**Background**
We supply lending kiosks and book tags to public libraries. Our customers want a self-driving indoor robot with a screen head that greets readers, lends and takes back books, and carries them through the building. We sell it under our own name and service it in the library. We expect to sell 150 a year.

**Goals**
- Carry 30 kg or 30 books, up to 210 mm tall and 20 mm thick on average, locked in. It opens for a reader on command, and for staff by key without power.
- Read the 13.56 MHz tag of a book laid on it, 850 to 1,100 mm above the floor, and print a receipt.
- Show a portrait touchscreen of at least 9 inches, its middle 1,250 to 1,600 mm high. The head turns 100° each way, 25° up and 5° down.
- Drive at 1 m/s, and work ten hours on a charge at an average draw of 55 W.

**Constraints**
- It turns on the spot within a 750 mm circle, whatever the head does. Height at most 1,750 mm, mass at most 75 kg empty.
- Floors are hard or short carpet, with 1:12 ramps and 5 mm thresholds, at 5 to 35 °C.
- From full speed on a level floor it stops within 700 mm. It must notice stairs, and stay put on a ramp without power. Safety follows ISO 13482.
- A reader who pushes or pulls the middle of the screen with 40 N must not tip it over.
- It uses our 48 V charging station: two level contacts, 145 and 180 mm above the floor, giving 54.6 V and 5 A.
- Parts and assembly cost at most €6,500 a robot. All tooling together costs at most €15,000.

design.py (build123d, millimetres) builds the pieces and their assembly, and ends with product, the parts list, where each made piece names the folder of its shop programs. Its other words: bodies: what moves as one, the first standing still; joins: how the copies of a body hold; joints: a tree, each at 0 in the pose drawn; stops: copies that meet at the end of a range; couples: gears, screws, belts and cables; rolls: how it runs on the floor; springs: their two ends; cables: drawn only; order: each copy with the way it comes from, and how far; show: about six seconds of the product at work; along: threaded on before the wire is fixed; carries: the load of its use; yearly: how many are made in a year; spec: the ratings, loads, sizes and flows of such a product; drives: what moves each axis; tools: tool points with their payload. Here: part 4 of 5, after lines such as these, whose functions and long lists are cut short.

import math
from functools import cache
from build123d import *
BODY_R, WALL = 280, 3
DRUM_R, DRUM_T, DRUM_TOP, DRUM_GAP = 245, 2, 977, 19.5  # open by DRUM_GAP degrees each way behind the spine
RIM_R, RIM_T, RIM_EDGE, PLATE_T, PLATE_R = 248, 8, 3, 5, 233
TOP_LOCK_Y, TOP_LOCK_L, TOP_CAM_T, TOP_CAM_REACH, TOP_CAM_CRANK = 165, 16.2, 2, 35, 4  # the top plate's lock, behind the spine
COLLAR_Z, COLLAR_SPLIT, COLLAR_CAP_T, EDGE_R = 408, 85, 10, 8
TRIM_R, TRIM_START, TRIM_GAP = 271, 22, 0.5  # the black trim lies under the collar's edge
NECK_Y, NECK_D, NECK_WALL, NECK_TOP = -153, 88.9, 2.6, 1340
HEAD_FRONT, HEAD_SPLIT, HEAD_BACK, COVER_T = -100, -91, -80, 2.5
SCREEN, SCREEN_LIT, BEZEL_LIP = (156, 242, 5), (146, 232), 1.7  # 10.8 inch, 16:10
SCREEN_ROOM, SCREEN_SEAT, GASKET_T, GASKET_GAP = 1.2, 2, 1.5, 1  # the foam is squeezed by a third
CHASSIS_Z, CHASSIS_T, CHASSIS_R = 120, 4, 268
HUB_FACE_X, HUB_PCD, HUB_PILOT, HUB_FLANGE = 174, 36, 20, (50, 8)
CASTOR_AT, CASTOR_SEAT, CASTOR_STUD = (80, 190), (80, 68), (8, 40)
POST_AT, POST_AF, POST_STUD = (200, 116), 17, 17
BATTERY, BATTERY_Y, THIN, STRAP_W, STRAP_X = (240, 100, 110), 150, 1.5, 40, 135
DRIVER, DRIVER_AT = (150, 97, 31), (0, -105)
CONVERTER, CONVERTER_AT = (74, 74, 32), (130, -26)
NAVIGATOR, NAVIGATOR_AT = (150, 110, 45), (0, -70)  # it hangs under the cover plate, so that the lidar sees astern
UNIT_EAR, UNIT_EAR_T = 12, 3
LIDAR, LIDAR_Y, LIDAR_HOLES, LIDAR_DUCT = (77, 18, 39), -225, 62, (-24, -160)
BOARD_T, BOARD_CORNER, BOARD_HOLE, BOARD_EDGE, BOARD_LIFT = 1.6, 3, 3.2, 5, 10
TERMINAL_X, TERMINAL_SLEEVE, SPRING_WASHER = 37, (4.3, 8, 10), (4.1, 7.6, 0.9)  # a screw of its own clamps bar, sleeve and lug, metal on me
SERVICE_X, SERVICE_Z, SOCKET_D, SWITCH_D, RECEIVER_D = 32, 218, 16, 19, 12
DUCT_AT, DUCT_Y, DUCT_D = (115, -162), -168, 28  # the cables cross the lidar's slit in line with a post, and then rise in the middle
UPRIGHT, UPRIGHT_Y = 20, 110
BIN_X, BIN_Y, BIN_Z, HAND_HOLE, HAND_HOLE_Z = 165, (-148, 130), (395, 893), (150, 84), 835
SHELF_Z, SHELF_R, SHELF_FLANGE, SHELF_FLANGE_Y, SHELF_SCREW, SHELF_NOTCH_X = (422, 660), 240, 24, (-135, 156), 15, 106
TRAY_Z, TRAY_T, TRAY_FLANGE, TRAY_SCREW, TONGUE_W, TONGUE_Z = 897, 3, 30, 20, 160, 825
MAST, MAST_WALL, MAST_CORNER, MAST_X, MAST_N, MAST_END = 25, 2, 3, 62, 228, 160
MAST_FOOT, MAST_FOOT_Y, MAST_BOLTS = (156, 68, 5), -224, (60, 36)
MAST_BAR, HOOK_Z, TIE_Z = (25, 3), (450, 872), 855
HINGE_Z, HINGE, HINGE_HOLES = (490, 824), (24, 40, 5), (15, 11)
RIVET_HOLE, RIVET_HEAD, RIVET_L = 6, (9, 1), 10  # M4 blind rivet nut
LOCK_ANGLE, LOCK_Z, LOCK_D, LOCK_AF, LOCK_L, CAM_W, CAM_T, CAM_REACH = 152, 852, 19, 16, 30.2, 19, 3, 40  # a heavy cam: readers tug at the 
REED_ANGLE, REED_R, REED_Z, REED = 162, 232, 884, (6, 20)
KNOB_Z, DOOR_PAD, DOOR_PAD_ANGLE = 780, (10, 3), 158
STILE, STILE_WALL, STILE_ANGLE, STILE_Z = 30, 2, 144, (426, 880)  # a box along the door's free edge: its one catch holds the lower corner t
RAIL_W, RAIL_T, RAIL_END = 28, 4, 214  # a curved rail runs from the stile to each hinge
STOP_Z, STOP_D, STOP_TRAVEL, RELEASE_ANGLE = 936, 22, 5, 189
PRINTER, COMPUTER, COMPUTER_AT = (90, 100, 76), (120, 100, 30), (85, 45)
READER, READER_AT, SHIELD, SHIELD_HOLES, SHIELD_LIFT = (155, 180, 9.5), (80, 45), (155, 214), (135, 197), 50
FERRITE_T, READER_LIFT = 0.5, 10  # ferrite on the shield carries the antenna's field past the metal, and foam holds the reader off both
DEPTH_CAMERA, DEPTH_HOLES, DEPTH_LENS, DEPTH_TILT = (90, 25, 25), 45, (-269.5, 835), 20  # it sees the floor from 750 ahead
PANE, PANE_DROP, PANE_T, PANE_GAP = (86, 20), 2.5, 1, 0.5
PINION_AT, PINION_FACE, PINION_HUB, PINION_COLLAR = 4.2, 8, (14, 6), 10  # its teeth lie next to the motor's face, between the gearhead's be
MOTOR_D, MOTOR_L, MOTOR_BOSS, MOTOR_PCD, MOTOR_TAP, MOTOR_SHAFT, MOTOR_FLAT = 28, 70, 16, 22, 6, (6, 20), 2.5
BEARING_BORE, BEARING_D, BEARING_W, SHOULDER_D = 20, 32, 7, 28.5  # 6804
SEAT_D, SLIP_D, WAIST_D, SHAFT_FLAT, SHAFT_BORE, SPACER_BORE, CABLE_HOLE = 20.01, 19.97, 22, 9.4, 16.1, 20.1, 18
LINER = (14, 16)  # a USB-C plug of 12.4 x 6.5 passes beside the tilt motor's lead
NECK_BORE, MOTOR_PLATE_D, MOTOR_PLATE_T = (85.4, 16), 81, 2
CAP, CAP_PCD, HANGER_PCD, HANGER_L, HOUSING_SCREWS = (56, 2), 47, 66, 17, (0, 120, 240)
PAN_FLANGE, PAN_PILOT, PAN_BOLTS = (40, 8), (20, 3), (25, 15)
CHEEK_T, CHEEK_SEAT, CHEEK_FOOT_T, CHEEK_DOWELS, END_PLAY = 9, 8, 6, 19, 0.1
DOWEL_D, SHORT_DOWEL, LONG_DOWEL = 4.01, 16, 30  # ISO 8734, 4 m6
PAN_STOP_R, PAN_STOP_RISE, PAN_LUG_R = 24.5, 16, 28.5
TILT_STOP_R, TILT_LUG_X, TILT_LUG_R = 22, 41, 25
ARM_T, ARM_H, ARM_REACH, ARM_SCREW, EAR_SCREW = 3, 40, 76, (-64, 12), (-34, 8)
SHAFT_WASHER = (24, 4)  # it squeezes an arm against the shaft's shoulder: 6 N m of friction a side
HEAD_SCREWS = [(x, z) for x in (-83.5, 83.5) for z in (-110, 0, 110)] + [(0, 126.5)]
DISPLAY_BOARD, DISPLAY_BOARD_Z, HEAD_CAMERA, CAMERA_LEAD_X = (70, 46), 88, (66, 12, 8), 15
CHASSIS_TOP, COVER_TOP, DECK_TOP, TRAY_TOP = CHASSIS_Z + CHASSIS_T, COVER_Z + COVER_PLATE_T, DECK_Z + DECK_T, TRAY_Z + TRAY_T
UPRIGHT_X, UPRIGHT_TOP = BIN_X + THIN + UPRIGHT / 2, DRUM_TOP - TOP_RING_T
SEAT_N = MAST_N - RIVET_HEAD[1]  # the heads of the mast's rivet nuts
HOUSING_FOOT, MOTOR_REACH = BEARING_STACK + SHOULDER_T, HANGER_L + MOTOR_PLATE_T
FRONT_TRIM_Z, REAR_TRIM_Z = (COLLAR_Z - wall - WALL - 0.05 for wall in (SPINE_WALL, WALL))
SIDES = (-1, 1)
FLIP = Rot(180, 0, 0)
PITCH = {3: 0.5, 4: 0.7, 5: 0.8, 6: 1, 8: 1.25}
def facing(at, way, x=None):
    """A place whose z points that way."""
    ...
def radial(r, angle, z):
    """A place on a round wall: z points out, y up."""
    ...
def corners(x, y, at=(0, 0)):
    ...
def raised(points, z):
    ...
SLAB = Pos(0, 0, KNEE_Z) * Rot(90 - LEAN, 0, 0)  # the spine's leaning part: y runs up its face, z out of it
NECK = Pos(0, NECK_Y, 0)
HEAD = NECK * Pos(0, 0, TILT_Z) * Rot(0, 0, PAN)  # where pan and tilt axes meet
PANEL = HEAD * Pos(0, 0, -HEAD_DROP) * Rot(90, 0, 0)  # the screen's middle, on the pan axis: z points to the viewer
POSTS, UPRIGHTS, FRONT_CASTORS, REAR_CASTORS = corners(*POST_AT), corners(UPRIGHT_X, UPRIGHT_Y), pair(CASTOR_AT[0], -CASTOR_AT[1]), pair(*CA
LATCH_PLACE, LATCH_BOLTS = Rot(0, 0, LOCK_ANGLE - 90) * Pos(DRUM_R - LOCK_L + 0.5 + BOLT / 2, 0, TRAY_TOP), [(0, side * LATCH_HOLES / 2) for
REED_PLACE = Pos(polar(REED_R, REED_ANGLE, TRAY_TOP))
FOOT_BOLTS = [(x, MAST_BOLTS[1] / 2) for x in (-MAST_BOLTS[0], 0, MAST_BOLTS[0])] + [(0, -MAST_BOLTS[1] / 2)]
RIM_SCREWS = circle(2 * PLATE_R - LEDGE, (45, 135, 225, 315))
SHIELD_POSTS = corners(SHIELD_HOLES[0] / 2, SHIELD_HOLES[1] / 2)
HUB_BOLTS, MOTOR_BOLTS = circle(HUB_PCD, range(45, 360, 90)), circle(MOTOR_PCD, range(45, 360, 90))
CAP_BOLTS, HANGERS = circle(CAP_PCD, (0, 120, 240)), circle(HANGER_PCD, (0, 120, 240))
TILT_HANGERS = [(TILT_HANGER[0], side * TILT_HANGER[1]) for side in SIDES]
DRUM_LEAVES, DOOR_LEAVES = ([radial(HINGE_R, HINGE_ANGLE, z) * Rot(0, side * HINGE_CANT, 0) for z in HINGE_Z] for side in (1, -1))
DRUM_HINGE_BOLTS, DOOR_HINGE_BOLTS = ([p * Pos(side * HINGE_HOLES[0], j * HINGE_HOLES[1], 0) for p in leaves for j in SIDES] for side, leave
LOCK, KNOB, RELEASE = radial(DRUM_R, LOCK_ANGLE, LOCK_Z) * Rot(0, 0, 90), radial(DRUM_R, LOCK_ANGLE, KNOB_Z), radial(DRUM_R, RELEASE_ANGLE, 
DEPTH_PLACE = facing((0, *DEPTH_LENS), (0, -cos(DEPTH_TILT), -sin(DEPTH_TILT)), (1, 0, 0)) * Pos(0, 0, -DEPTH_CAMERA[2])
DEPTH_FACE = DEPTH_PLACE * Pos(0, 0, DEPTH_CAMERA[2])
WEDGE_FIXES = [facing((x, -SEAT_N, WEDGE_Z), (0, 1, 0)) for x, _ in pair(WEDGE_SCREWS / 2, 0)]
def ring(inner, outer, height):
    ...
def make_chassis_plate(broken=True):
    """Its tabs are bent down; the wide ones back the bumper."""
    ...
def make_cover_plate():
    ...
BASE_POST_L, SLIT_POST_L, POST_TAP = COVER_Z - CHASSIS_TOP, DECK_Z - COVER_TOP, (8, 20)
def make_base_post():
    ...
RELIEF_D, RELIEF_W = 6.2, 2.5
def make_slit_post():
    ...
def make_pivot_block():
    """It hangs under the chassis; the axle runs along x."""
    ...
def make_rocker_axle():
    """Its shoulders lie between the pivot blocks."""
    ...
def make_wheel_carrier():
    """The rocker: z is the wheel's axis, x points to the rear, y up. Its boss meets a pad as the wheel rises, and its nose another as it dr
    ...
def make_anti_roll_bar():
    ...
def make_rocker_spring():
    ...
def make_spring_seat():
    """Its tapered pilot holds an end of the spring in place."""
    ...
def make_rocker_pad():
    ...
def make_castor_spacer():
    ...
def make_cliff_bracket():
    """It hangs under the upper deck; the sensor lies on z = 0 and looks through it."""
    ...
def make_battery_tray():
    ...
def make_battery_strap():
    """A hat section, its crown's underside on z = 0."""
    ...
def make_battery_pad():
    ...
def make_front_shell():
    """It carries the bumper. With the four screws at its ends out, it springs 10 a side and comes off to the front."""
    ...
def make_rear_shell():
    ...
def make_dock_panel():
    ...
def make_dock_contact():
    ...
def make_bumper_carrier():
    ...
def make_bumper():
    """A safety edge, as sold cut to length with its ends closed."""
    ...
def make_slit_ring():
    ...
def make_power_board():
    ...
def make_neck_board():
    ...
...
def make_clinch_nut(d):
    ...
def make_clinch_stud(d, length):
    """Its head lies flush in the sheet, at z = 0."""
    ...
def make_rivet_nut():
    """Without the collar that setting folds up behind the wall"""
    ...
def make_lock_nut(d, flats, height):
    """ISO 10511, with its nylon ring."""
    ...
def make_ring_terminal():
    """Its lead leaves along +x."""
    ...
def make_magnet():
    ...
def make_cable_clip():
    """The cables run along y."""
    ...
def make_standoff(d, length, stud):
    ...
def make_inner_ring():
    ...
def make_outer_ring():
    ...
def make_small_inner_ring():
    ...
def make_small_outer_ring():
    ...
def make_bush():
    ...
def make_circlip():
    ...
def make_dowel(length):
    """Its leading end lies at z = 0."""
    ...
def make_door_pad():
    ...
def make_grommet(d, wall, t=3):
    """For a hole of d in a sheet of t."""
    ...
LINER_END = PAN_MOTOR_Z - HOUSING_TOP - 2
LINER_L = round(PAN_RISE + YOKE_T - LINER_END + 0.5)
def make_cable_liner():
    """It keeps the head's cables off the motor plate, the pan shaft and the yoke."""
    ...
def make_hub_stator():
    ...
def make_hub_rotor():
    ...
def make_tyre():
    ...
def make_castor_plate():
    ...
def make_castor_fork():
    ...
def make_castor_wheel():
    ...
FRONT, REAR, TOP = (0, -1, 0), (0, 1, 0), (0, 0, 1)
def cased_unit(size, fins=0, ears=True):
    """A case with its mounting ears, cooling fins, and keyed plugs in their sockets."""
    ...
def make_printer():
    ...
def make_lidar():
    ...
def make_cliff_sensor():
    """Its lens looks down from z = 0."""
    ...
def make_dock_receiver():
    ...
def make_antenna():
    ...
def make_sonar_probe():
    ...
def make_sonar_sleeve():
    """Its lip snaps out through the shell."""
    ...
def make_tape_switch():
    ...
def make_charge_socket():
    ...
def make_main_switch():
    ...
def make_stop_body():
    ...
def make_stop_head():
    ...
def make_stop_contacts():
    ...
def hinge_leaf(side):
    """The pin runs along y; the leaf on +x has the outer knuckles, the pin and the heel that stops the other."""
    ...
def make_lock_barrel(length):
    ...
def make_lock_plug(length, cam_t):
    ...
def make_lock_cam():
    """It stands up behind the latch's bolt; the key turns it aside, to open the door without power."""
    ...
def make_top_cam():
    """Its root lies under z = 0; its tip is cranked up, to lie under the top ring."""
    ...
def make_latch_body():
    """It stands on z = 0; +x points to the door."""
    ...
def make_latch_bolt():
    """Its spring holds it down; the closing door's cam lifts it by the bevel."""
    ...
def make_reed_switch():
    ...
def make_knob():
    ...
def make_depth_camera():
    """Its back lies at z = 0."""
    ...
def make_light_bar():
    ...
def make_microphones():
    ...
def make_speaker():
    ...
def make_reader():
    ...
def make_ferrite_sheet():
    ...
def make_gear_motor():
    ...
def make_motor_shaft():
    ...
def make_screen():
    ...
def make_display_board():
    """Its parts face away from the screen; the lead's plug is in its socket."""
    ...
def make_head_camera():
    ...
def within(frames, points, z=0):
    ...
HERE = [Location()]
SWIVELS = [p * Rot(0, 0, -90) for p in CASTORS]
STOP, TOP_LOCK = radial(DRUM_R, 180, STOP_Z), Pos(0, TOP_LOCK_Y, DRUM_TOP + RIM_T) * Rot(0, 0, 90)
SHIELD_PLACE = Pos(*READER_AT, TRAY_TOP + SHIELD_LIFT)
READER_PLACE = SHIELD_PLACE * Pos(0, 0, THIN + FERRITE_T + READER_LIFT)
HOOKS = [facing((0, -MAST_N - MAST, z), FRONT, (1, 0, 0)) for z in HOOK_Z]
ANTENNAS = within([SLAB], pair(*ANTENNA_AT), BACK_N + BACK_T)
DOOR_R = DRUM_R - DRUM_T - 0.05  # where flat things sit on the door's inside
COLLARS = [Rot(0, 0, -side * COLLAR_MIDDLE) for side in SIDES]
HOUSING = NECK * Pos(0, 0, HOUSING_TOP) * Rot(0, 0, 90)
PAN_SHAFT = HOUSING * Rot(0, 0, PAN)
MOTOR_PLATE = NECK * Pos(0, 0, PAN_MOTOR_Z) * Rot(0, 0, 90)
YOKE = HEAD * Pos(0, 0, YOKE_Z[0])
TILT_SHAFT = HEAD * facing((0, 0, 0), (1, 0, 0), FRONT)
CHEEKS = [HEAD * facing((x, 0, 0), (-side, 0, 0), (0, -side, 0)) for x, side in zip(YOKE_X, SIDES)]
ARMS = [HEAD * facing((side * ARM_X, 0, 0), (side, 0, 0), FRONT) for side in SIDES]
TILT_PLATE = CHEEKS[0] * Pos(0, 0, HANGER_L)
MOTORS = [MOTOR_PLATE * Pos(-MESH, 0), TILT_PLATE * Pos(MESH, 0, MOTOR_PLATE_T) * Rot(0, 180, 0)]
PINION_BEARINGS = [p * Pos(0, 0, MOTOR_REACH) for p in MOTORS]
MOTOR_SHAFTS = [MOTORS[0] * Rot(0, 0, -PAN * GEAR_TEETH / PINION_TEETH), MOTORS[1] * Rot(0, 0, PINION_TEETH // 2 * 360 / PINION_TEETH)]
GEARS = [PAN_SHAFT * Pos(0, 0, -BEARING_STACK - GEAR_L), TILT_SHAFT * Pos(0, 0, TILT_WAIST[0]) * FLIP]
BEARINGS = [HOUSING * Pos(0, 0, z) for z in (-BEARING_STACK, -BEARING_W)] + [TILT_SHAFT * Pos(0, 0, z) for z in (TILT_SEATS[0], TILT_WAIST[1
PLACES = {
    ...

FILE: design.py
    "Mast foot": [Pos(0, MAST_FOOT_Y, DECK_TOP)], "Mast tube": [Pos(side * MAST_X, 0, 0) for side in SIDES], "Neck saddle": [SLAB * Pos(0, SADDLE_S, MAST_N + MAST)], "Neck tube": [NECK * Pos(0, 0, NECK_TOP)], "Mast bar": HOOKS,
    "Foot screw": within([Pos(0, MAST_FOOT_Y, MAST_TUBE_Z)], FOOT_BOLTS), "Tie screw": [facing((side * MAST_X, TRAY_T - SEAT_N, TIE_Z), REAR) for side in SIDES],
    "Electronics deck": [Pos(0, 0, TRAY_Z)], "Bin wall": [facing((0, BIN_Y[0], 0), REAR, (-1, 0, 0))], "Shelf": [Pos(0, 0, z) for z in SHELF_Z],
    "Frame screw": [facing((i * (BIN_X - THIN), j * UPRIGHT_Y, z), (-i, 0, 0)) for z in FRAME_SCREW_Z for i in SIDES for j in SIDES] + raised(UPRIGHTS, DRUM_TOP),
    "Depth camera": [DEPTH_PLACE], "Camera screw": CAMERA_SCREWS, "Camera wedge": HERE, "Wedge screw": [p * Pos(0, 0, TRAY_T) for p in WEDGE_FIXES],
    "Latch body": [LATCH_PLACE], "Latch bolt": [LATCH_PLACE], "Latch screw": within([LATCH_PLACE], LATCH_BOLTS, UNIT_EAR_T), "Reed switch": [REED_PLACE],
    "Shield post": within([SHIELD_PLACE], SHIELD_POSTS, -SHIELD_LIFT), "Reader shield": [SHIELD_PLACE], "Shield screw": within([SHIELD_PLACE], SHIELD_POSTS, THIN),
    "Ferrite sheet": [SHIELD_PLACE * Pos(0, 0, THIN)], "Reader spacer": [SHIELD_PLACE * Pos(0, 0, THIN + FERRITE_T)], "RFID reader": [READER_PLACE],
    "Top ring": [Pos(0, 0, UPRIGHT_TOP)], "Top rim": [Pos(0, 0, DRUM_TOP)], "Rim screw": raised(RIM_SCREWS, DRUM_TOP + RIM_T - PLATE_T), "Top plate": [Pos(0, 0, DRUM_TOP + RIM_T - PLATE_T)],
    "Magnet": raised(RIM_SCREWS, DRUM_TOP + RIM_T - PLATE_T) + [radial(DOOR_R, REED_ANGLE, REED_Z) * FLIP],
    "Knob": [KNOB], "Knob screw": [KNOB * Pos(0, 0, DOOR_R - DRUM_R) * FLIP], "Door pad": [radial(DOOR_R, DOOR_PAD_ANGLE, SHELF_Z[1] - THIN / 2)],
    "Door stile": [STILE_PLACE * Pos(0, 0, STILE_Z[0])], "Door rail": [Pos(0, 0, z - RAIL_T / 2) for z in HINGE_Z],
    "Drum": HERE, "Door": HERE, "Drum leaf": DRUM_LEAVES, "Door leaf": DOOR_LEAVES, "Hinge screw": DRUM_HINGE_BOLTS + DOOR_HINGE_BOLTS,
    "Hinge nut": [p * Pos(0, 0, -HINGE[2] - DRUM_T - 0.03) * FLIP for p in DRUM_HINGE_BOLTS + DOOR_HINGE_BOLTS],
    "Lock barrel": [LOCK], "Lock plug": [LOCK], "Lock cam": [LOCK], "Top lock barrel": [TOP_LOCK], "Top lock plug": [TOP_LOCK], "Top lock cam": [TOP_LOCK * Pos(0, 0, -TOP_LOCK_L)],
    "Cam screw": [p * Pos(0, 0, -length) * FLIP for p, length in ((LOCK, LOCK_L + CAM_T), (TOP_LOCK, TOP_LOCK_L + TOP_CAM_T))],

    "Lock nut": [p * Pos(0, 0, -wall) * FLIP for p, wall in ((LOCK, DRUM_T + 0.3), (TOP_LOCK, PLATE_T))], "Top hook": [Pos(0, 0, DRUM_TOP + RIM_T - PLATE_T) * p for p in TOP_HOOKS],
    "Stop body": [STOP], "Stop head": [STOP], "Stop contacts": [STOP], "Stop nut": [STOP * Pos(0, 0, -DRUM_T - 0.5) * FLIP],
    "Camera gasket": [DEPTH_FACE], "Camera window": [DEPTH_FACE * Pos(0, 0, PANE_GAP)],
    "Spine": HERE, "Camera bezel": HERE, "Light window": HERE, "Light bar": HERE, "Microphones": HERE, "Neck ring": [SLAB], "Speaker bar": HERE, "Speaker": SPEAKERS, "Spine cover": [SLAB],
    "Spine hook": HOOKS, "Antenna": ANTENNAS, "Long insert": WEDGE_FIXES + BAR_SCREWS,
    "Cover screw": [p * Pos(0, 0, WALL) for p in BACK_SCREWS], "Bar screw": [p * Pos(0, 0, WALL) for p in BAR_SCREWS],
    "Rear collar": COLLARS, "Collar cap": [p * Pos(0, 0, COLLAR_Z - COLLAR_CAP_T) for p in COLLARS], "Rear trim": [p * Pos(0, 0, REAR_TRIM_Z) for p in COLLARS],
    "Front trim": [Rot(0, 0, a) * Pos(0, 0, FRONT_TRIM_Z) for a in (0, 0.05 - TRIM_START - COLLAR_SPLIT)],
    "Pan housing": [HOUSING], "Housing screw": [NECK * Pos(0, 0, NECK_TOP) * p for p in NECK_SCREWS], "Inner ring": BEARINGS, "Outer ring": BEARINGS,
    "Bearing spacer": [BEARINGS[0] * Pos(0, 0, BEARING_W)], "Shaft spacer": [BEARINGS[0] * Pos(0, 0, BEARING_W)],
    "Pan stop": within([HOUSING], PAN_STOPS, PAN_STOP_RISE - LONG_DOWEL), "Pan lug": [PAN_SHAFT * PAN_LUG * Pos(0, 0, PAN_LUG_R - PAN_FLANGE[0] / 2 - SHORT_DOWEL)],
    "Tilt stop": within(CHEEKS[1:], TILT_STOPS, -CHEEK_T), "Tilt lug": [TILT_SHAFT * TILT_LUG * Pos(0, 0, TILT_LUG_R - WAIST_D / 2 - LONG_DOWEL)],
    "Bearing cap": [HOUSING], "Cap screw": within([HOUSING], CAP_BOLTS, CAP[1]), "Pan shaft": [PAN_SHAFT], "Cable liner": [PAN_SHAFT * Pos(0, 0, LINER_END)], "Motor plate": [MOTOR_PLATE], "Tilt motor plate": [TILT_PLATE],
    "Motor hanger": [p * FLIP for p in within([MOTOR_PLATE], HANGERS, MOTOR_REACH)] + within(CHEEKS[:1], TILT_HANGERS), "Small inner ring": PINION_BEARINGS, "Small outer ring": PINION_BEARINGS,
    "Hanger screw": [p * FLIP for p in within([MOTOR_PLATE], HANGERS)] + within([TILT_PLATE], TILT_HANGERS, MOTOR_PLATE_T),
    "Gear motor": MOTORS, "Motor shaft": MOTOR_SHAFTS, "Pinion": [p * Pos(0, 0, PINION_AT) for p in MOTOR_SHAFTS], "Gear": GEARS,
    "Pan motor screw": within(MOTORS[:1], MOTOR_BOLTS, MOTOR_PLATE_T), "Tilt motor screw": within(MOTORS[1:], MOTOR_BOLTS, MOTOR_PLATE_T),
    "Pinion screw": [p * facing((MOTOR_FLAT + 4, 0, PINION_AT + PINION_SCREW_Z), (1, 0, 0)) for p in MOTOR_SHAFTS], "Gear screw": [p * facing((SHAFT_FLAT + 6, 0, GEAR_SCREW_Z), (1, 0, 0)) for p in GEARS],
    "Yoke base": [YOKE], "Tilt cheek": CHEEKS, "Tilt shaft": [TILT_SHAFT], "Head arm": ARMS,
    "Yoke screw": within([YOKE], corners(PAN_BOLTS[0] / 2, PAN_BOLTS[1] / 2), YOKE_T), "Cheek screw": [YOKE * p * Pos(0, 0, CHEEK_FOOT_T) for p in YOKE_ENDS],
    "Cheek dowel": [YOKE * p * Pos(0, 0, CHEEK_FOOT_T - SHORT_DOWEL) for p in YOKE_DOWELS],
    "Shaft washer": [p * Pos(0, 0, ARM_T) for p in ARMS], "Shaft screw": [p * Pos(0, 0, ARM_T + SHAFT_WASHER[1]) for p in ARMS],
    "Front barrel": [HEAD], "Rear barrel": [HEAD], "Barrel screw": [HEAD * p * Pos(0, 0, 3) for p in BARREL_FIXES + BARREL_JOINS],
    "Small insert": [HEAD * p for p in BARREL_JOINS] + within([PANEL], DISPLAY_POSTS, DISPLAY_SEAT) + [p * FLIP for p in within([PANEL], HEAD_SCREWS, -HEAD_SPLIT)],
    "Head shell": [PANEL], "Bezel": [PANEL], "Hood insert": [PANEL * p for p in HOOD_INSERTS], "Arm screw": [PANEL * p * Pos(0, 0, ARM_T) for p in HOOD_INSERTS],
    "Bezel screw": [p * FLIP for p in within([PANEL], HEAD_SCREWS, HEAD_SCREW_SEAT)], "Ear": ARMS, "Ear screw": within(ARMS, EAR_SCREWS, ARM_T + 3),
    "Screen": [PANEL * Pos(0, 0, SCREEN_BACK)], "Screen gasket": [PANEL * Pos(0, 0, -HEAD_FRONT - BEZEL_LIP - GASKET_T)], "Display board": [PANEL * Pos(0, DISPLAY_BOARD_Z, DISPLAY_SEAT)],
    "Head camera": [PANEL * Pos(0, HEAD_CAMERA_Y, -HEAD_FRONT - BEZEL_LIP)],
}

SCREWS = {
    "Castor bolt": "ISO7380 M8x40", "Post screw": "ISO4762 M8x20", "Block screw": "ISO4762 M8x20", "Axle screw": "ISO4026 M6x8", "Seat screw": "ISO7380 M5x16", "Rocker screw": "ISO4762 M6x16",
    "Hub screw": "ISO4762 M6x35", "Cliff screw": "ISO7380 M3x8", "Strap screw": "ISO7380 M4x8", "Unit screw": "ISO4762 M4x8", "Board screw": "ISO7380 M3x6", "Lidar screw": "ISO7380 M3x8",
    "Shell screw": "ISO7380 M4x8", "Bumper screw": "ISO10642 M4x14", "Contact screw": "ISO10642 M3x16", "Terminal screw": "ISO10642 M4x20",
    "Upright screw": "ISO4762 M6x16", "Bracket screw": "ISO7380 M4x8", "Foot screw": "ISO4762 M6x12",
    "Tie screw": "ISO7380 M4x14", "Frame screw": "ISO7380 M5x12", "Camera screw": "ISO7380 M3x10", "Wedge screw": "ISO7380 M4x10", "Latch screw": "ISO4762 M4x8", "Shield screw": "ISO7380 M4x8",
    "Rim screw": "ISO10642 M4x8", "Hinge screw": "ISO10642 M4x10", "Cam screw": "ISO7045 M4x6", "Knob screw": "ISO7380 M4x10", "Cover screw": "ISO7380 M4x14", "Bar screw": "ISO7380 M4x10",
    "Housing screw": "ISO7380 M4x10", "Cap screw": "ISO7380 M3x8", "Hanger screw": "ISO7380 M4x8", "Pan motor screw": "ISO7380 M3x6", "Tilt motor screw": "ISO7380 M3x6",
    "Pinion screw": "ISO4026 M4x4", "Gear screw": "ISO4026 M4x6", "Yoke screw": "ISO7380 M4x16", "Cheek screw": "ISO7380 M5x16", "Shaft screw": "ISO10642 M5x16",
    "Barrel screw": "ISO7380 M3x8", "Arm screw": "ISO7380 M4x10", "Bezel screw": "ISO7380 M3x8", "Ear screw": "ISO7380 M3x6",
}


def placed(name, piece):
    return [place * piece for place in PLACES[name]]


def screws(name):
    return placed(name, make_screw(SCREWS[name]))


if __name__ == "__main__":
    assembly = Compound(children=[
        *placed("Chassis plate", make_chassis_plate()),  # Chassis plate
        *placed("Cover plate", make_cover_plate()),  # Cover plate
        *placed("Base post", make_base_post()),  # Base post
        *placed("Slit post", make_slit_post()),  # Slit post
        *placed("Castor plate", make_castor_plate()),  # Castor plate
        *placed("Castor fork", make_castor_fork()),  # Castor fork
        *placed("Castor wheel", make_castor_wheel()),  # Castor wheel
        *placed("Castor stud", make_clinch_stud(*CASTOR_STUD)),  # Castor stud
        *placed("Castor spacer", make_castor_spacer()),  # Castor spacer
        *screws("Castor bolt"),  # Castor bolt
        *placed("Castor nut", make_lock_nut(8, 13, 9.2)),  # Castor nut
        *placed("Cover nut", make_clinch_nut(4)),  # Cover nut
        *placed("Cable clip", make_cable_clip()),  # Cable clip
        *screws("Post screw"),  # Post screw
        *placed("Pivot block", make_pivot_block()),  # Pivot block
        *screws("Block screw"),  # Block screw
        *placed("Rocker axle", make_rocker_axle()),  # Rocker axle
        *screws("Axle screw"),  # Axle screw
        *placed("Circlip", make_circlip()),  # Circlip
        *placed("Rocker spring", make_rocker_spring()),  # Rocker spring
        *placed("Spring seat", make_spring_seat()),  # Spring seat
        *screws("Seat screw"),  # Seat screw
        *placed("Anti-roll bar", make_anti_roll_bar()),  # Anti-roll bar
        *screws("Rocker screw"),  # Rocker screw
        *placed("Rocker pad", make_rocker_pad()),  # Rocker pad
        *placed("Bush", make_bush()),  # Bush
        *placed("Wheel carrier", make_wheel_carrier()),  # Wheel carrier
        *placed("Hub stator", make_hub_stator()),  # Hub stator
        *placed("Hub rotor", make_hub_rotor()),  # Hub rotor
        *placed("Tyre", make_tyre()),  # Tyre
        *screws("Hub screw"),  # Hub screw
        *placed("Cliff sensor", make_cliff_sensor()),  # Cliff sensor
        *placed("Cliff bracket", make_cliff_bracket()),  # Cliff bracket
        *screws("Cliff screw"),  # Cliff screw
        *placed("Chassis grommet", make_grommet(DUCT_D, 5, CHASSIS_T)),  # Chassis grommet
        *placed("Battery tray", make_battery_tray()),  # Battery tray
        *placed("Battery", cased_unit(BATTERY, ears=False)),  # Battery
        *placed("Battery pad", make_battery_pad()),  # Battery pad
        *placed("Battery strap", make_battery_strap()),  # Battery strap
        *screws("Strap screw"),  # Strap screw
        *placed("Wheel driver", cased_unit(DRIVER, 14)),  # Wheel driver
        *placed("Converter", cased_unit(CONVERTER, 7)),  # Converter
        *placed("Navigation computer", cased_unit(NAVIGATOR, 14)),  # Navigation computer
        *placed("Interface computer", cased_unit(COMPUTER, 11)),  # Interface computer
        *placed("Printer", make_printer()),  # Printer
        *screws("Unit screw"),  # Unit screw
        *placed("Power board", make_power_board()),  # Power board
        *placed("Neck board", make_neck_board()),  # Neck board
        *placed("Board standoff", make_standoff(3, BOARD_LIFT, 5)),  # Board standoff
        *screws("Board screw"),  # Board screw
        *placed("Lidar", make_lidar()),  # Lidar
        *screws("Lidar screw"),  # Lidar screw
        *placed("Grommet", make_grommet(DUCT_D, 3)),  # Grommet
        *placed("Small grommet", make_grommet(CABLE_HOLE, 2)),  # Small grommet
        *placed("Front shell", make_front_shell()),  # Front shell
        *placed("Rear shell", make_rear_shell()),  # Rear shell
        *placed("Slit ring", make_slit_ring()),  # Slit ring
        *placed("Sonar probe", make_sonar_probe()),  # Sonar probe
        *placed("Sonar sleeve", make_sonar_sleeve()),  # Sonar sleeve
        *screws("Shell screw"),  # Shell screw
        *placed("Bumper carrier", make_bumper_carrier()),  # Bumper carrier
        *placed("Tape switch", make_tape_switch()),  # Tape switch
        *placed("Bumper", make_bumper()),  # Bumper
        *screws("Bumper screw"),  # Bumper screw
        *placed("Bumper washer", ring(4.3, 9, 0.8)),  # Bumper washer
        *placed("Bumper nut", make_lock_nut(4, 7, 5)),  # Bumper nut
        *placed("Dock panel", make_dock_panel()),  # Dock panel
        *placed("Dock contact", make_dock_contact()),  # Dock contact
        *screws("Contact screw"),  # Contact screw
        *placed("Contact washer", ring(3.2, 7, 0.5)),  # Contact washer
        *placed("Contact nut", make_lock_nut(3, 5.5, 4)),  # Contact nut
        *screws("Terminal screw"),  # Terminal screw
        *placed("Terminal sleeve", ring(*TERMINAL_SLEEVE)),  # Terminal sleeve
        *placed("Ring terminal", make_ring_terminal()),  # Ring terminal
        *placed("Terminal washer", ring(*SPRING_WASHER)),  # Terminal washer
        *placed("Terminal nut", make_nut(4, 7, 3.2)),  # Terminal nut
        *placed("Charge socket", make_charge_socket()),  # Charge socket
        *placed("Socket nut", make_nut(SOCKET_D, 19, 3)),  # Socket nut
        *placed("Main switch", make_main_switch()),  # Main switch
        *placed("Switch nut", make_nut(SWITCH_D, 22, 3)),  # Switch nut
        *placed("Dock receiver", make_dock_receiver()),  # Dock receiver
        *placed("Receiver nut", make_nut(RECEIVER_D, 14, 3)),  # Receiver nut
        *placed("Upper deck", make_upper_deck()),  # Upper deck
        *placed("Deck nut", make_clinch_nut(4)),  # Deck nut
        *placed("Foot nut", make_clinch_nut(6)),  # Foot nut
        *placed("Upright", make_upright()),  # Upright
        *screws("Upright screw"),  # Upright screw
        *placed("Drum bracket", make_drum_bracket()),  # Drum bracket
        *placed("Bracket nut", make_clinch_nut(4)),  # Bracket nut
        *screws("Bracket screw"),  # Bracket screw
        *placed("Mast foot", make_mast_foot()),  # Mast foot
        *placed("Mast tube", make_mast_tube()),  # Mast tube
        *placed("Mast bar", make_mast_bar()),  # Mast bar
        *placed("Neck saddle", make_neck_saddle()),  # Neck saddle
        *placed("Neck tube", make_neck_tube()),  # Neck tube
        *placed("Mast nut", make_rivet_nut()),  # Mast nut
        *screws("Foot screw"),  # Foot screw
        *screws("Tie screw"),  # Tie screw
        *placed("Electronics deck", make_electronics_deck()),  # Electronics deck
        *placed("Unit nut", make_clinch_nut(4)),  # Unit nut
        *placed("Board nut", make_clinch_nut(3)),  # Board nut
        *placed("Bin wall", make_bin_wall()),  # Bin wall
        *placed("Shelf", make_shelf()),  # Shelf
        *screws("Frame screw"),  # Frame screw
        *placed("Depth camera", make_depth_camera()),  # Depth camera
        *screws("Camera screw"),  # Camera screw
        *placed("Camera wedge", make_camera_wedge()),  # Camera wedge
        *screws("Wedge screw"),  # Wedge screw
        *placed("Latch body", make_latch_body()),  # Latch body
        *placed("Latch bolt", make_latch_bolt()),  # Latch bolt
        *screws("Latch screw"),  # Latch screw
        *placed("Reed switch", make_reed_switch()),  # Reed switch
        *placed("Shield post", make_standoff(4, SHIELD_LIFT, 6)),  # Shield post
        *placed("Reader shield", make_reader_shield()),  # Reader shield
        *screws("Shield screw"),  # Shield screw
        *placed("Ferrite sheet", make_ferrite_sheet()),  # Ferrite sheet
        *placed("Reader spacer", make_reader_spacer()),  # Reader spacer
        *placed("RFID reader", make_reader()),  # RFID reader
        *placed("Top ring", make_top_ring()),  # Top ring
        *placed("Rim nut", make_clinch_nut(4)),  # Rim nut
        *placed("Top rim", make_top_rim()),  # Top rim
        *screws("Rim screw"),  # Rim screw
        *placed("Top plate", make_top_plate()),  # Top plate
        *placed("Top hook", make_top_hook()),  # Top hook
        *placed("Top lock barrel", make_lock_barrel(TOP_LOCK_L)),  # Top lock barrel
        *placed("Top lock plug", make_lock_plug(TOP_LOCK_L, TOP_CAM_T)),  # Top lock plug
        *placed("Top lock cam", make_top_cam()),  # Top lock cam
        *placed("Magnet", make_magnet()),  # Magnet
        *placed("Drum", make_drum()),  # Drum
        *placed("Door", make_door()),  # Door
        *placed("Door stile", make_door_stile()),  # Door stile
        *placed("Door rail", make_door_rail()),  # Door rail
        *placed("Drum leaf", hinge_leaf(1)),  # Drum leaf
        *placed("Door leaf", hinge_leaf(-1)),  # Door leaf
        *screws("Hinge screw"),  # Hinge screw
        *placed("Hinge nut", make_clinch_nut(4)),  # Hinge nut
        *placed("Lock barrel", make_lock_barrel(LOCK_L)),  # Lock barrel
        *placed("Lock plug", make_lock_plug(LOCK_L, CAM_T)),  # Lock plug
        *placed("Lock cam", make_lock_cam()),  # Lock cam
        *screws("Cam screw"),  # Cam screw
        *placed("Lock nut", make_nut(LOCK_D, 22, 3)),  # Lock nut
        *placed("Knob", make_knob()),  # Knob
        *screws("Knob screw"),  # Knob screw
        *placed("Door pad", make_door_pad()),  # Door pad
        *placed("Stop body", make_stop_body()),  # Stop body
        *placed("Stop head", make_stop_head()),  # Stop head
        *placed("Stop contacts", make_stop_contacts()),  # Stop contacts
        *placed("Stop nut", ring(STOP_D, 29, 6)),  # Stop nut
        *placed("Release button", make_main_switch()),  # Release button
        *placed("Spine", make_spine()),  # Spine
        *placed("Front trim", make_front_trim()),  # Front trim
        *placed("Camera window", make_camera_window()),  # Camera window
        *placed("Camera gasket", make_camera_gasket()),  # Camera gasket
        *placed("Camera bezel", make_camera_bezel()),  # Camera bezel
        *placed("Light window", make_light_window()),  # Light window
        *placed("Light bar", make_light_bar()),  # Light bar
        *placed("Microphones", make_microphones()),  # Microphones
        *placed("Neck ring", make_neck_ring()),  # Neck ring
        *placed("Speaker bar", make_speaker_bar()),  # Speaker bar
        *placed("Speaker", make_speaker()),  # Speaker
        *placed("Spine cover", make_spine_cover()),  # Spine cover
        *placed("Spine hook", make_spine_hook()),  # Spine hook
        *placed("Antenna", make_antenna()),  # Antenna
        *placed("Long insert", make_insert(4, 8)),  # Long insert
        *screws("Cover screw"),  # Cover screw
        *screws("Bar screw"),  # Bar screw
        *placed("Rear collar", make_rear_collar()),  # Rear collar
        *placed("Collar cap", make_collar_cap()),  # Collar cap
        *placed("Rear trim", make_rear_trim()),  # Rear trim
        *placed("Pan housing", make_pan_housing()),  # Pan housing
        *screws("Housing screw"),  # Housing screw
        *placed("Inner ring", make_inner_ring()),  # Inner ring
        *placed("Outer ring", make_outer_ring()),  # Outer ring
        *placed("Bearing spacer", make_bearing_spacer()),  # Bearing spacer
        *placed("Shaft spacer", make_shaft_spacer()),  # Shaft spacer
        *placed("Bearing cap", make_bearing_cap()),  # Bearing cap
        *screws("Cap screw"),  # Cap screw
        *placed("Pan shaft", make_pan_shaft()),  # Pan shaft
        *placed("Pan lug", make_dowel(SHORT_DOWEL)),  # Pan lug
        *placed("Pan stop", make_dowel(LONG_DOWEL)),  # Pan stop
        *placed("Cable liner", make_cable_liner()),  # Cable liner
        *placed("Motor plate", make_motor_plate()),  # Motor plate
        *placed("Tilt motor plate", make_tilt_motor_plate()),  # Tilt motor plate
        *placed("Small inner ring", make_small_inner_ring()),  # Small inner ring
        *placed("Small outer ring", make_small_outer_ring()),  # Small outer ring
        *placed("Motor hanger", make_standoff(4, HANGER_L, 6)),  # Motor hanger
        *screws("Hanger screw"),  # Hanger screw
        *placed("Gear motor", make_gear_motor()),  # Gear motor
        *placed("Motor shaft", make_motor_shaft()),  # Motor shaft
        *placed("Pinion", make_pinion()),  # Pinion
        *placed("Gear", make_gear()),  # Gear
        *screws("Pan motor screw"),  # Pan motor screw
        *screws("Tilt motor screw"),  # Tilt motor screw
        *screws("Pinion screw"),  # Pinion screw
        *screws("Gear screw"),  # Gear screw
        *placed("Yoke base", make_yoke_base()),  # Yoke base
        *placed("Tilt cheek", make_tilt_cheek()),  # Tilt cheek
        *placed("Tilt shaft", make_tilt_shaft()),  # Tilt shaft
        *placed("Tilt lug", make_dowel(LONG_DOWEL)),  # Tilt lug
        *placed("Tilt stop", make_dowel(SHORT_DOWEL)),  # Tilt stop
        *placed("Cheek dowel", make_dowel(SHORT_DOWEL)),  # Cheek dowel
        *placed("Head arm", make_head_arm()),  # Head arm
        *screws("Yoke screw"),  # Yoke screw
        *screws("Cheek screw"),  # Cheek screw
        *placed("Shaft washer", make_shaft_washer()),  # Shaft washer
        *screws("Shaft screw"),  # Shaft screw
        *placed("Front barrel", make_front_barrel()),  # Front barrel
        *placed("Rear barrel", make_rear_barrel()),  # Rear barrel
        *screws("Barrel screw"),  # Barrel screw
        *placed("Small insert", make_insert(3, 4)),  # Small insert
        *placed("Head shell", make_head_shell()),  # Head shell
        *placed("Bezel", make_bezel()),  # Bezel
        *placed("Hood insert", make_insert(4, 6)),  # Hood insert
        *screws("Arm screw"),  # Arm screw
        *screws("Bezel screw"),  # Bezel screw
        *placed("Ear", make_ear()),  # Ear
        *screws("Ear screw"),  # Ear screw
        *placed("Screen", make_screen()),  # Screen
        *placed("Screen gasket", make_screen_gasket()),  # Screen gasket
        *placed("Display board", make_display_board()),  # Display board
        *placed("Head camera", make_head_camera()),  # Head camera
    ])


# ---- The product
def copies(name, *numbers):
    return [f"{name}-{n}" for n in numbers or range(1, len(PLACES[name]) + 1)]


def every(*names):
    return [copy for name in names for copy in copies(name)]


def share(name, n):
    """The numbers of the copies on the left (1) or on the right (2)."""
    half = len(PLACES[name]) // 2
    return range(n * half - half + 1, n * half + 1)


def xyz(v):
    return [round(c, 4) for c in Vector(v)]


def axis_of(place):
    return Plane(place).z_dir


def made(folder, material, finish, **more):
    return {"folder": folder, "material": material, "finish": finish, **more}


def bought(name, material, finish, grams, *threads):
    return {"bought": name, "material": material, "finish": finish, "grams": grams, **({"threads": list(threads)} if threads else {})}


def thread(d, z, male=False, at=(0, 0), pitch=None):
    return {"male": male, "d": d, "pitch": pitch or PITCH[d], "from": [*at, z[0]], "to": [*at, z[1]]}


def standoff(d, length, stud, grams):
    return bought(f"hexagon standoff M{d} x {length}, male-female", "brass", "nickel", grams, thread(d, (0, -stud), True), thread(d, (length, length - 8)))


def dowel(length, grams):
    return bought(f"hardened dowel pin {DOWEL_D:.0f} m6 x {length}, steel, ISO 8734", "hardened steel, 60 HRC", "ground steel", grams)


WHITE, BLACK, BLACK_PLASTIC, ZINC, ALUMINIUM = "white paint", "black paint", "black plastic", "zinc steel", "aluminium"
STEEL, SHEET_STEEL, SHEET_ALLOY, BAR_ALLOY = "mild steel S235", "steel DC01", "aluminium 5052-H32", "aluminium 6061-T6"
HUB_MOTOR = "brushless hub motor 6.5 inch, 48 V 150 W, 5 N m, 12 N m peak, with tyre, Hall sensors, encoder and a spring-applied brake 5 N m, 48 V 10 W"
CASTOR = "swivel castor, top plate 77 x 67, 75 x 25 polyurethane, 75 kg"
SAFETY_EDGE, SOLENOID_LATCH = "safety edge 28 x 15, EPDM, 900 long, with its tape switch and an 8k2 end resistor", "solenoid latch 12 V 0.6 A, sprung bevelled bolt 10 x 10, stroke 10"
GEAR_MOTOR = "planetary gear motor 28 mm, 12 V 6 W, 1:189, 30 rpm, 1.2 N m, with multi-turn absolute encoder and a shaft 6 x 20 in ball bearings"
STOP_BUTTON, SHORT_LOCK = "emergency stop button 22 mm, 40 mm head, twist release, 3 NC", "cam lock 19 x 16, keyed like the door's"
CAM_LOCK, BUTT_HINGE, SONAR, TOUCHSCREEN = "cam lock 19 x 30", "stop hinge 48 x 40, zinc die-cast", "ultrasonic sensor 16 mm, 12 V, RS485, with rubber sleeve", "touchscreen 10.8 inch, 1200 x 1920, 3 W"

PIECES = {
    "Chassis plate": made("chassis_plate", STEEL, ZINC), "Cover plate": made("cover_plate", SHEET_ALLOY, "black anodised"), "Upper deck": made("upper_deck", STEEL, BLACK),
    "Base post": made("base_post", BAR_ALLOY, ALUMINIUM, threads=[thread(8, (BASE_POST_L, BASE_POST_L - POST_TAP[1])), thread(8, (0, POST_TAP[1]))]),
    "Slit post": made("slit_post", "free-cutting steel 11SMnPb30", "blackened steel", threads=[thread(8, (-RELIEF_W, -POST_STUD), True), thread(8, (SLIT_POST_L, SLIT_POST_L - POST_TAP[1]))]),
    "Pivot block": made("pivot_block", BAR_ALLOY, ALUMINIUM), "Rocker axle": made("rocker_axle", "stainless steel 303", "stainless steel"), "Wheel carrier": made("wheel_carrier", BAR_ALLOY, ALUMINIUM),
    "Rocker spring": made("rocker_spring", "spring steel", "blackened steel"), "Spring seat": made("spring_seat", "acetal (POM)", BLACK_PLASTIC), "Castor spacer": made("castor_spacer", BAR_ALLOY, ALUMINIUM),
    "Anti-roll bar": made("anti_roll_bar", "structural steel S355", ZINC), "Rocker pad": made("rocker_pad", "rubber NBR", "black rubber"), "Battery pad": made("battery_pad", "foam", "black foam"), "Reader spacer": made("reader_spacer", "foam", "black foam"),
    "Battery tray": made("battery_tray", SHEET_STEEL, ZINC), "Battery strap": made("battery_strap", SHEET_STEEL, ZINC), "Cliff bracket": made("cliff_bracket", SHEET_STEEL, "blackened steel"),
    "Power board": made("power_board", "FR4", "green"), "Neck board": made("neck_board", "FR4", "green"),
    "Front shell": made("front_shell", "ABS", WHITE), "Rear shell": made("rear_shell", "ABS", WHITE), "Slit ring": made("slit_ring", "ABS", WHITE),
    "Bumper carrier": made("bumper_carrier", SHEET_ALLOY, ALUMINIUM),
    "Dock panel": made("dock_panel", "PA12", BLACK_PLASTIC), "Dock contact": made("dock_contact", "brass C260", "nickel"),
    "Upright": made("upright", BAR_ALLOY, ALUMINIUM), "Drum bracket": made("drum_bracket", SHEET_STEEL, ZINC), "Bin wall": made("bin_wall", SHEET_ALLOY, ALUMINIUM), "Shelf": made("shelf", SHEET_STEEL, ZINC),
    "Electronics deck": made("electronics_deck", SHEET_ALLOY, ALUMINIUM), "Reader shield": made("reader_shield", SHEET_ALLOY, ALUMINIUM), "Top ring": made("top_ring", SHEET_ALLOY, ALUMINIUM),
    "Mast foot": made("mast_foot", STEEL, BLACK), "Mast tube": made("mast_tube", STEEL, BLACK), "Mast bar": made("mast_bar", STEEL, BLACK),
    "Neck saddle": made("neck_saddle", STEEL, BLACK), "Neck tube": made("neck_tube", STEEL, BLACK),
    "Drum": made("drum", SHEET_ALLOY, WHITE), "Door": made("door", SHEET_ALLOY, WHITE), "Top rim": made("top_rim", "ABS", BLACK_PLASTIC), "Top plate": made("top_plate", "acrylic", "#1b1c20 plastic"),

    "Door stile": made("door_stile", "aluminium 6063-T6", WHITE), "Door rail": made("door_rail", SHEET_ALLOY, WHITE), "Top hook": made("top_hook", "PA12", BLACK_PLASTIC),
    "Spine": made("spine", "ABS", WHITE), "Spine cover": made("spine_cover", "PA12", WHITE), "Rear collar": made("rear_collar", "ABS", WHITE), "Collar cap": made("collar_cap", "ABS", WHITE),
    "Front trim": made("front_trim", "ABS", BLACK_PLASTIC), "Rear trim": made("rear_trim", "ABS", BLACK_PLASTIC),
    "Camera window": made("camera_window", "acrylic", "#101014 plastic"), "Camera gasket": made("camera_gasket", "foam", "black foam"), "Camera bezel": made("camera_bezel", "PA12", BLACK_PLASTIC),
    "Light window": made("light_window", "resin", "#101014 plastic"),  # clear resin, smoked
    "Neck ring": made("neck_ring", "PA12", BLACK_PLASTIC), "Spine hook": made("spine_hook", "PA12", "white plastic"), "Speaker bar": made("speaker_bar", "PA12", BLACK_PLASTIC),
    "Camera wedge": made("camera_wedge", "PA12", BLACK_PLASTIC), "Shaft spacer": made("shaft_spacer", BAR_ALLOY, ALUMINIUM),
    "Pan housing": made("pan_housing", BAR_ALLOY, "black anodised"), "Pan shaft": made("pan_shaft", "steel C45", "blackened steel"), "Tilt shaft": made("tilt_shaft", "steel C45", "blackened steel"),
    "Bearing spacer": made("bearing_spacer", BAR_ALLOY, ALUMINIUM), "Bearing cap": made("bearing_cap", SHEET_STEEL, "blackened steel"),
    "Motor plate": made("motor_plate", SHEET_STEEL, ZINC), "Tilt motor plate": made("tilt_motor_plate", SHEET_STEEL, ZINC), "Shaft washer": made("shaft_washer", "steel C45", "blackened steel"),
    "Gear": made("gear", "steel C45", "blackened steel"), "Pinion": made("pinion", "steel C45", "blackened steel"),
    "Yoke base": made("yoke_base", BAR_ALLOY, ALUMINIUM), "Tilt cheek": made("tilt_cheek", BAR_ALLOY, ALUMINIUM), "Head arm": made("head_arm", STEEL, ZINC),
    "Front barrel": made("front_barrel", "PA12", BLACK), "Rear barrel": made("rear_barrel", "PA12", BLACK), "Ear": made("ear", "PA12", BLACK),
    "Head shell": made("head_shell", "PA12", BLACK), "Bezel": made("bezel", "PA12", BLACK), "Screen gasket": made("screen_gasket", "foam", "black foam"),
    "Hub stator": bought(HUB_MOTOR, "steel", "steel", 1300, *[thread(6, (0, HUB_FLANGE[1]), at=p) for p in HUB_BOLTS]), "Hub rotor": bought(HUB_MOTOR, "aluminium", ALUMINIUM, 950), "Tyre": bought(HUB_MOTOR, "rubber", "black rubber", 350),
    "Castor plate": bought(CASTOR, "steel", ZINC, 153), "Castor fork": bought(CASTOR, "steel", ZINC, 194), "Castor wheel": bought(CASTOR, "polyurethane", "grey rubber", 87),
    "Bush": bought("flanged plain bush 16 x 18 x 12, flange 24, plastic", "filled pa6 with solid lubricant", "dark grey plastic", 1.22),
    "Circlip": bought("shaft circlip DIN 471 16 x 1, groove 15.2 x 1.1", "spring steel", "blackened spring steel", 0.756) | {"flexible": True},
    "Grommet": bought("rubber grommet 22 for a hole of 28", "rubber", "black rubber", 3), "Chassis grommet": bought("rubber grommet 18 for a hole of 28, 4 mm panel", "rubber", "black rubber", 4),
    "Small grommet": bought("rubber grommet 14 for a hole of 18", "rubber", "black rubber", 1), "Cable liner": bought(f"nylon tube {LINER[1]} x {LINER[0]}, {LINER_L} long", "PA6", "white plastic", 4),
    "Battery": bought("lithium-ion battery pack 48 V 15 Ah, 13S, in a plastic case, with protection board, thermistor and an RS485 gauge", "ABS", "blue plastic", 5600),
    "Wheel driver": bought("two-channel hub motor driver 48 V 2 x 15 A, CAN, with wired quick-stop and forward-limit inputs", "aluminium", "black anodised", 430), "Converter": bought("DC-DC converter 48 V to 12 V 10 A", "aluminium", ALUMINIUM, 300),
    "Navigation computer": bought("fanless navigation computer 12 V 15 W, with inertial unit", "aluminium", "dark grey paint", 850),
    "Interface computer": bought("fanless interface computer 12 V 8 W, with audio amplifier, Wi-Fi and 4G", "aluminium", "dark grey paint", 400),
    "Printer": bought("kiosk receipt printer 12 V, 58 mm", "steel", "grey paint", 450), "RFID reader": bought("RFID desk reader with antenna, USB 5 V 2 W", "ABS", "grey plastic", 300),
    "Ferrite sheet": bought("self-adhesive ferrite sheet for 13.56 MHz, permeability 150, 155 x 180 x 0.5", "ferrite", "dark grey plastic", 60),
    "Lidar": bought("2D lidar 5 V 2 W, 0.1 to 20 m", "ABS", BLACK_PLASTIC, 190, *[thread(3, (0, 7), at=p) for p in corners(LIDAR_HOLES / 2, LIDAR_HOLES / 2)]),
    "Depth camera": bought("stereo depth camera, USB 5 V 2 W", "aluminium", "dark grey paint", 75, *[thread(3, (0, 7), at=(side * DEPTH_HOLES / 2, 0)) for side in SIDES]),
    "Sonar probe": bought(SONAR, "aluminium", WHITE, 9), "Sonar sleeve": bought(SONAR, "rubber", "dark grey rubber", 1),
    "Bumper": bought(SAFETY_EDGE, "rubber EPDM", "black rubber", 245), "Tape switch": bought(SAFETY_EDGE, "PVC", "yellow plastic", 65),
    "Cliff sensor": bought("infrared cliff sensor 12 V 0.3 W, time of flight, 2 degree beam, to 2 m, 100 Hz, RS485", "ABS", BLACK_PLASTIC, 8), "Antenna": bought("self-adhesive antenna for Wi-Fi and 4G, 50 x 15", "FR4", BLACK_PLASTIC, 2),
    "Dock receiver": bought("infrared docking receiver M12, 12 V 0.2 W, RS485", "PC", "#101014 plastic", 6, thread(RECEIVER_D, (0, -14), True, pitch=1)),
    "Receiver nut": bought("panel nut M12 x 1", "brass", "nickel", 1.4, thread(RECEIVER_D, (0, 3), pitch=1)),
    "Release button": bought("momentary push button 19 mm, 60 V 2 A", "stainless steel", "stainless steel", 20, thread(SWITCH_D, (0, -12), True, pitch=1)),
    "Latch body": bought(SOLENOID_LATCH, "steel", ZINC, 125), "Latch bolt": bought(SOLENOID_LATCH, "steel", "nickel", 20), "Reed switch": bought("reed switch 6 x 20, flanged, 30 V 0.5 A", "ABS", "white plastic", 2),
    "Knob": bought("mushroom knob 24, M4", "aluminium", ALUMINIUM, 12, thread(4, (0, 10))), "Door pad": {"bought": "FOOT 10x3"},
    "Pan stop": dowel(LONG_DOWEL, 2.96), "Pan lug": dowel(SHORT_DOWEL, 1.58), "Tilt stop": dowel(SHORT_DOWEL, 1.58), "Tilt lug": dowel(LONG_DOWEL, 2.96), "Cheek dowel": dowel(SHORT_DOWEL, 1.58),
    "Terminal sleeve": bought("spacer sleeve 8 x 4.3 x 10, brass", "brass", "nickel", 3), "Ring terminal": bought("crimp ring terminal M4, 1.5-2.5 mm2", "copper, tinned", "tin", 0.8),
    "Terminal washer": bought("spring lock washer M4, DIN 127 B, 4.1 x 7.6 x 0.9", ZINC, ZINC, 0.186), "Terminal nut": {"bought": "ISO4032 M4"}, "Contact washer": {"bought": "ISO7089 M3"},
    "Charge socket": bought("charging socket GX16, 2 poles, 7 A", "zinc", "nickel", 12, thread(SOCKET_D, (0, -10), True, pitch=1)), "Socket nut": bought("panel nut M16 x 1", "brass", "nickel", 3, thread(SOCKET_D, (0, 3), pitch=1)),
    "Main switch": bought("latching main switch 19 mm, 60 V 20 A", "stainless steel", "stainless steel", 22, thread(SWITCH_D, (0, -12), True, pitch=1)), "Switch nut": bought("panel nut M19 x 1", "brass", "nickel", 3, thread(SWITCH_D, (0, 3), pitch=1)),
    "Stop body": bought(STOP_BUTTON, "PA6", "yellow plastic", 14, thread(STOP_D, (0, -13), True, pitch=1.5)), "Stop head": bought(STOP_BUTTON, "PA6", "red plastic", 14),
    "Stop nut": bought("ring nut M22 x 1.5", "PA6", BLACK_PLASTIC, 4, thread(STOP_D, (0, 6), pitch=1.5)), "Stop contacts": bought(STOP_BUTTON, "PA6", BLACK_PLASTIC, 28),
    "Drum leaf": bought(BUTT_HINGE, "zinc", WHITE, 38), "Door leaf": bought(BUTT_HINGE, "zinc", WHITE, 28),
    "Lock barrel": bought(CAM_LOCK, "zinc", "chrome", 30, thread(LOCK_D, (0, -30), True, pitch=1)), "Lock plug": bought(CAM_LOCK, "zinc", "chrome", 24, thread(4, (0.2 - LOCK_L - CAM_T, 8 - LOCK_L - CAM_T))),
    "Top lock barrel": bought(SHORT_LOCK, "zinc", BLACK, 18, thread(LOCK_D, (0, 0.2 - TOP_LOCK_L), True, pitch=1)), "Top lock cam": bought("cam 35, offset 4, for a cam lock", "steel", ZINC, 11),
    "Top lock plug": bought(SHORT_LOCK, "zinc", BLACK, 14, thread(4, (0.2 - TOP_LOCK_L - TOP_CAM_T, 8 - TOP_LOCK_L - TOP_CAM_T))),
    "Lock cam": bought(f"flat cam {CAM_REACH}, {CAM_W} x {CAM_T}, for a cam lock", "steel", ZINC, 21), "Lock nut": bought("panel nut M19 x 1", "brass", "nickel", 3, thread(LOCK_D, (0, 3), pitch=1)),
    "Light bar": bought("LED status bar 12 V 1 W", "PC", "white plastic", 6), "Microphones": bought("four-microphone array, USB 5 V", "ABS", BLACK_PLASTIC, 14), "Speaker": bought("speaker 28 mm, 4 ohm 3 W", "steel", BLACK, 12),
    "Gear motor": bought(GEAR_MOTOR, "steel", "steel", 190, *[thread(3, (0, -MOTOR_TAP), at=p) for p in MOTOR_BOLTS]), "Motor shaft": bought(GEAR_MOTOR, "steel", "steel", 6),
    "Screen": bought(TOUCHSCREEN, "glass", "#10143a plastic", 330),
    "Display board": bought("display and touch controller with hub, USB-C 5 V 1 W", "FR4", "green", 22), "Head camera": bought("binocular face camera, USB 5 V 1 W", "ABS", "#101014 plastic", 12),
    "Board standoff": standoff(3, BOARD_LIFT, 5, 2), "Shield post": standoff(4, SHIELD_LIFT, 6, 18), "Motor hanger": standoff(4, HANGER_L, 6, 6),
    "Inner ring": {"bought": "BEARING 6804"}, "Outer ring": {"bought": "BEARING 6804"}, "Contact nut": {"bought": "ISO10511 M3"}, "Bumper nut": {"bought": "ISO10511 M4"}, "Bumper washer": {"bought": "ISO7089 M4"},
    **{f"{use} nut": {"bought": "CLINCH M4"} for use in ("Cover", "Deck", "Bracket", "Unit", "Rim", "Hinge")}, "Castor nut": {"bought": "ISO7040 M8"},
    "Castor stud": {"bought": "STUD M8x40"}, "Foot nut": {"bought": "CLINCH M6"}, "Board nut": {"bought": "CLINCH M3"},
    "Mast nut": bought("blind rivet nut M4, flat head, sheet 0.5-3, steel", ZINC, ZINC, 1.38, thread(4, (-5.5, -RIVET_L))), "Magnet": {"bought": "MAGNET 10x3"},
    "Cable clip": bought("self-adhesive harness clip for a bundle of 20", "PA6", "white plastic", 2),
    "Long insert": {"bought": "INSERT M4x8"}, "Hood insert": {"bought": "INSERT M4x6"}, "Small insert": {"bought": "INSERT M3x4"}, "Small inner ring": {"bought": "BEARING 688"}, "Small outer ring": {"bought": "BEARING 688"},
    **{name: {"bought": size} for name, size in SCREWS.items()},
}
for name in ("Housing screw", "Barrel screw", "Ear screw", "Bezel screw"):
    PIECES[name]["finish"] = "blackened steel"
for name in ("Contact screw", "Terminal screw"):
    PIECES[name]["finish"] = "nickel"
for name in ("Shell screw", "Hinge screw"):
    PIECES[name]["finish"] = WHITE

HANDS = ("left", "right")  # as seen from the front
BODIES = {"base": copies("Chassis plate")}
for n, hand in enumerate(HANDS, 1):
    BODIES[f"{hand} rocker"] = [copy for name in ("Wheel carrier", "Hub stator", "Bush", "Hub screw", "Rocker screw") for copy in copies(name, *share(name, n))] + copies("Spring seat", n) + copies("Seat screw", n)
    BODIES[f"{hand} wheel"] = copies("Hub rotor", n) + copies("Tyre", n)
for n in range(1, len(SWIVELS) + 1):
    BODIES[f"castor {n}"], BODIES[f"castor wheel {n}"] = copies("Castor fork", n), copies("Castor wheel", n)
for n, drive in enumerate(("pan", "tilt"), 1):
    BODIES[f"{drive} pinion"] = copies("Motor shaft", n) + copies("Pinion", n) + copies("Pinion screw", n) + copies("Small inner ring", n)
BODIES["yoke"] = (every("Pan shaft", "Pan lug", "Shaft spacer", "Cable liner", "Yoke base", "Yoke screw", "Tilt cheek", "Cheek dowel", "Cheek screw", "Tilt stop", "Tilt motor screw", "Front barrel", "Rear barrel", "Barrel screw")
                  + copies("Inner ring", 1, 2) + copies("Outer ring", 3, 4) + copies("Gear", 1) + copies("Gear screw", 1) + copies("Gear motor", 2) + copies("Small insert", 1, 2)
                  + copies("Tilt motor plate") + copies("Motor hanger", 4, 5) + copies("Hanger screw", 4, 5) + copies("Small outer ring", 2))
BODIES["head"] = (every("Tilt shaft", "Tilt lug", "Head arm", "Shaft washer", "Shaft screw", "Head shell", "Hood insert", "Arm screw", "Bezel", "Bezel screw", "Ear", "Ear screw", "Screen", "Screen gasket", "Display board", "Head camera")
                  + copies("Inner ring", 3, 4) + copies("Gear", 2) + copies("Gear screw", 2) + copies("Small insert")[2:] + copies("Board screw")[8:])
BODIES["door"] = every("Door", "Door stile", "Door rail", "Door leaf", "Lock barrel", "Knob", "Knob screw", "Door pad") + copies("Lock nut", 1) + copies("Magnet", 5) + copies("Hinge screw")[4:] + copies("Hinge nut")[4:]
BODIES["lock"], BODIES["latch"], BODIES["stop button"] = every("Lock plug", "Lock cam") + copies("Cam screw", 1), copies("Latch bolt"), copies("Stop head")
BODIES["top lock"] = every("Top lock plug", "Top lock cam") + copies("Cam screw", 2)


def joined(how, these, those):
    """Each of these to its like among those, or all to the one."""
    return [[a, those[i * len(those) // len(these)], how] for i, a in enumerate(these)]


JOINS = [
    *joined("press", copies("Bush"), copies("Wheel carrier")), *joined("glue", copies("Rocker pad"), copies("Chassis plate")), *joined("press", copies("Castor stud"), copies("Chassis plate")),
    *joined("snap", copies("Sonar sleeve")[:6], copies("Front shell")), *joined("snap", copies("Sonar sleeve")[6:], copies("Rear shell")),
    *joined("glue", copies("Dock panel"), copies("Rear shell")), *joined("glue", every("Tape switch", "Bumper"), copies("Bumper carrier")),
    *joined("glue", copies("Battery pad"), copies("Battery strap")), *joined("glue", copies("Reed switch"), copies("Electronics deck")),
    *joined("glue", every("Ferrite sheet", "Reader spacer", "RFID reader"), every("Reader shield", "Ferrite sheet", "Reader spacer")),
    *joined("glue", copies("Cable clip")[:2], copies("Cover plate")), *joined("glue", copies("Cable clip")[2:], copies("Bin wall")),
    *joined("glue", copies("Magnet")[:4], copies("Top plate")), *joined("magnet", copies("Magnet")[:4], copies("Rim screw")), *joined("glue", copies("Magnet", 5) + copies("Door pad"), copies("Door")),
    *joined("weld", copies("Mast tube"), copies("Mast foot")), *joined("weld", every("Mast tube", "Neck tube"), copies("Neck saddle")), *[[bar, tube, "weld"] for bar in copies("Mast bar") for tube in copies("Mast tube")],
    # The door's frame is stitch-welded to its skin, by TIG.
    *joined("weld", every("Door stile", "Door rail"), copies("Door")), *joined("weld", copies("Door rail"), copies("Door stile")),
    *joined("glue", copies("Top hook"), copies("Top plate")), *joined("glue", every("Camera gasket", "Camera window"), every("Depth camera", "Camera gasket")),
    *joined("glue", every("Front trim", "Camera bezel", "Light window", "Microphones", "Neck ring", "Speaker bar", "Spine hook"), copies("Spine")),
    *joined("glue", copies("Light bar"), copies("Light window")), *joined("glue", copies("Speaker"), copies("Speaker bar")), *joined("glue", copies("Antenna"), copies("Spine cover")),
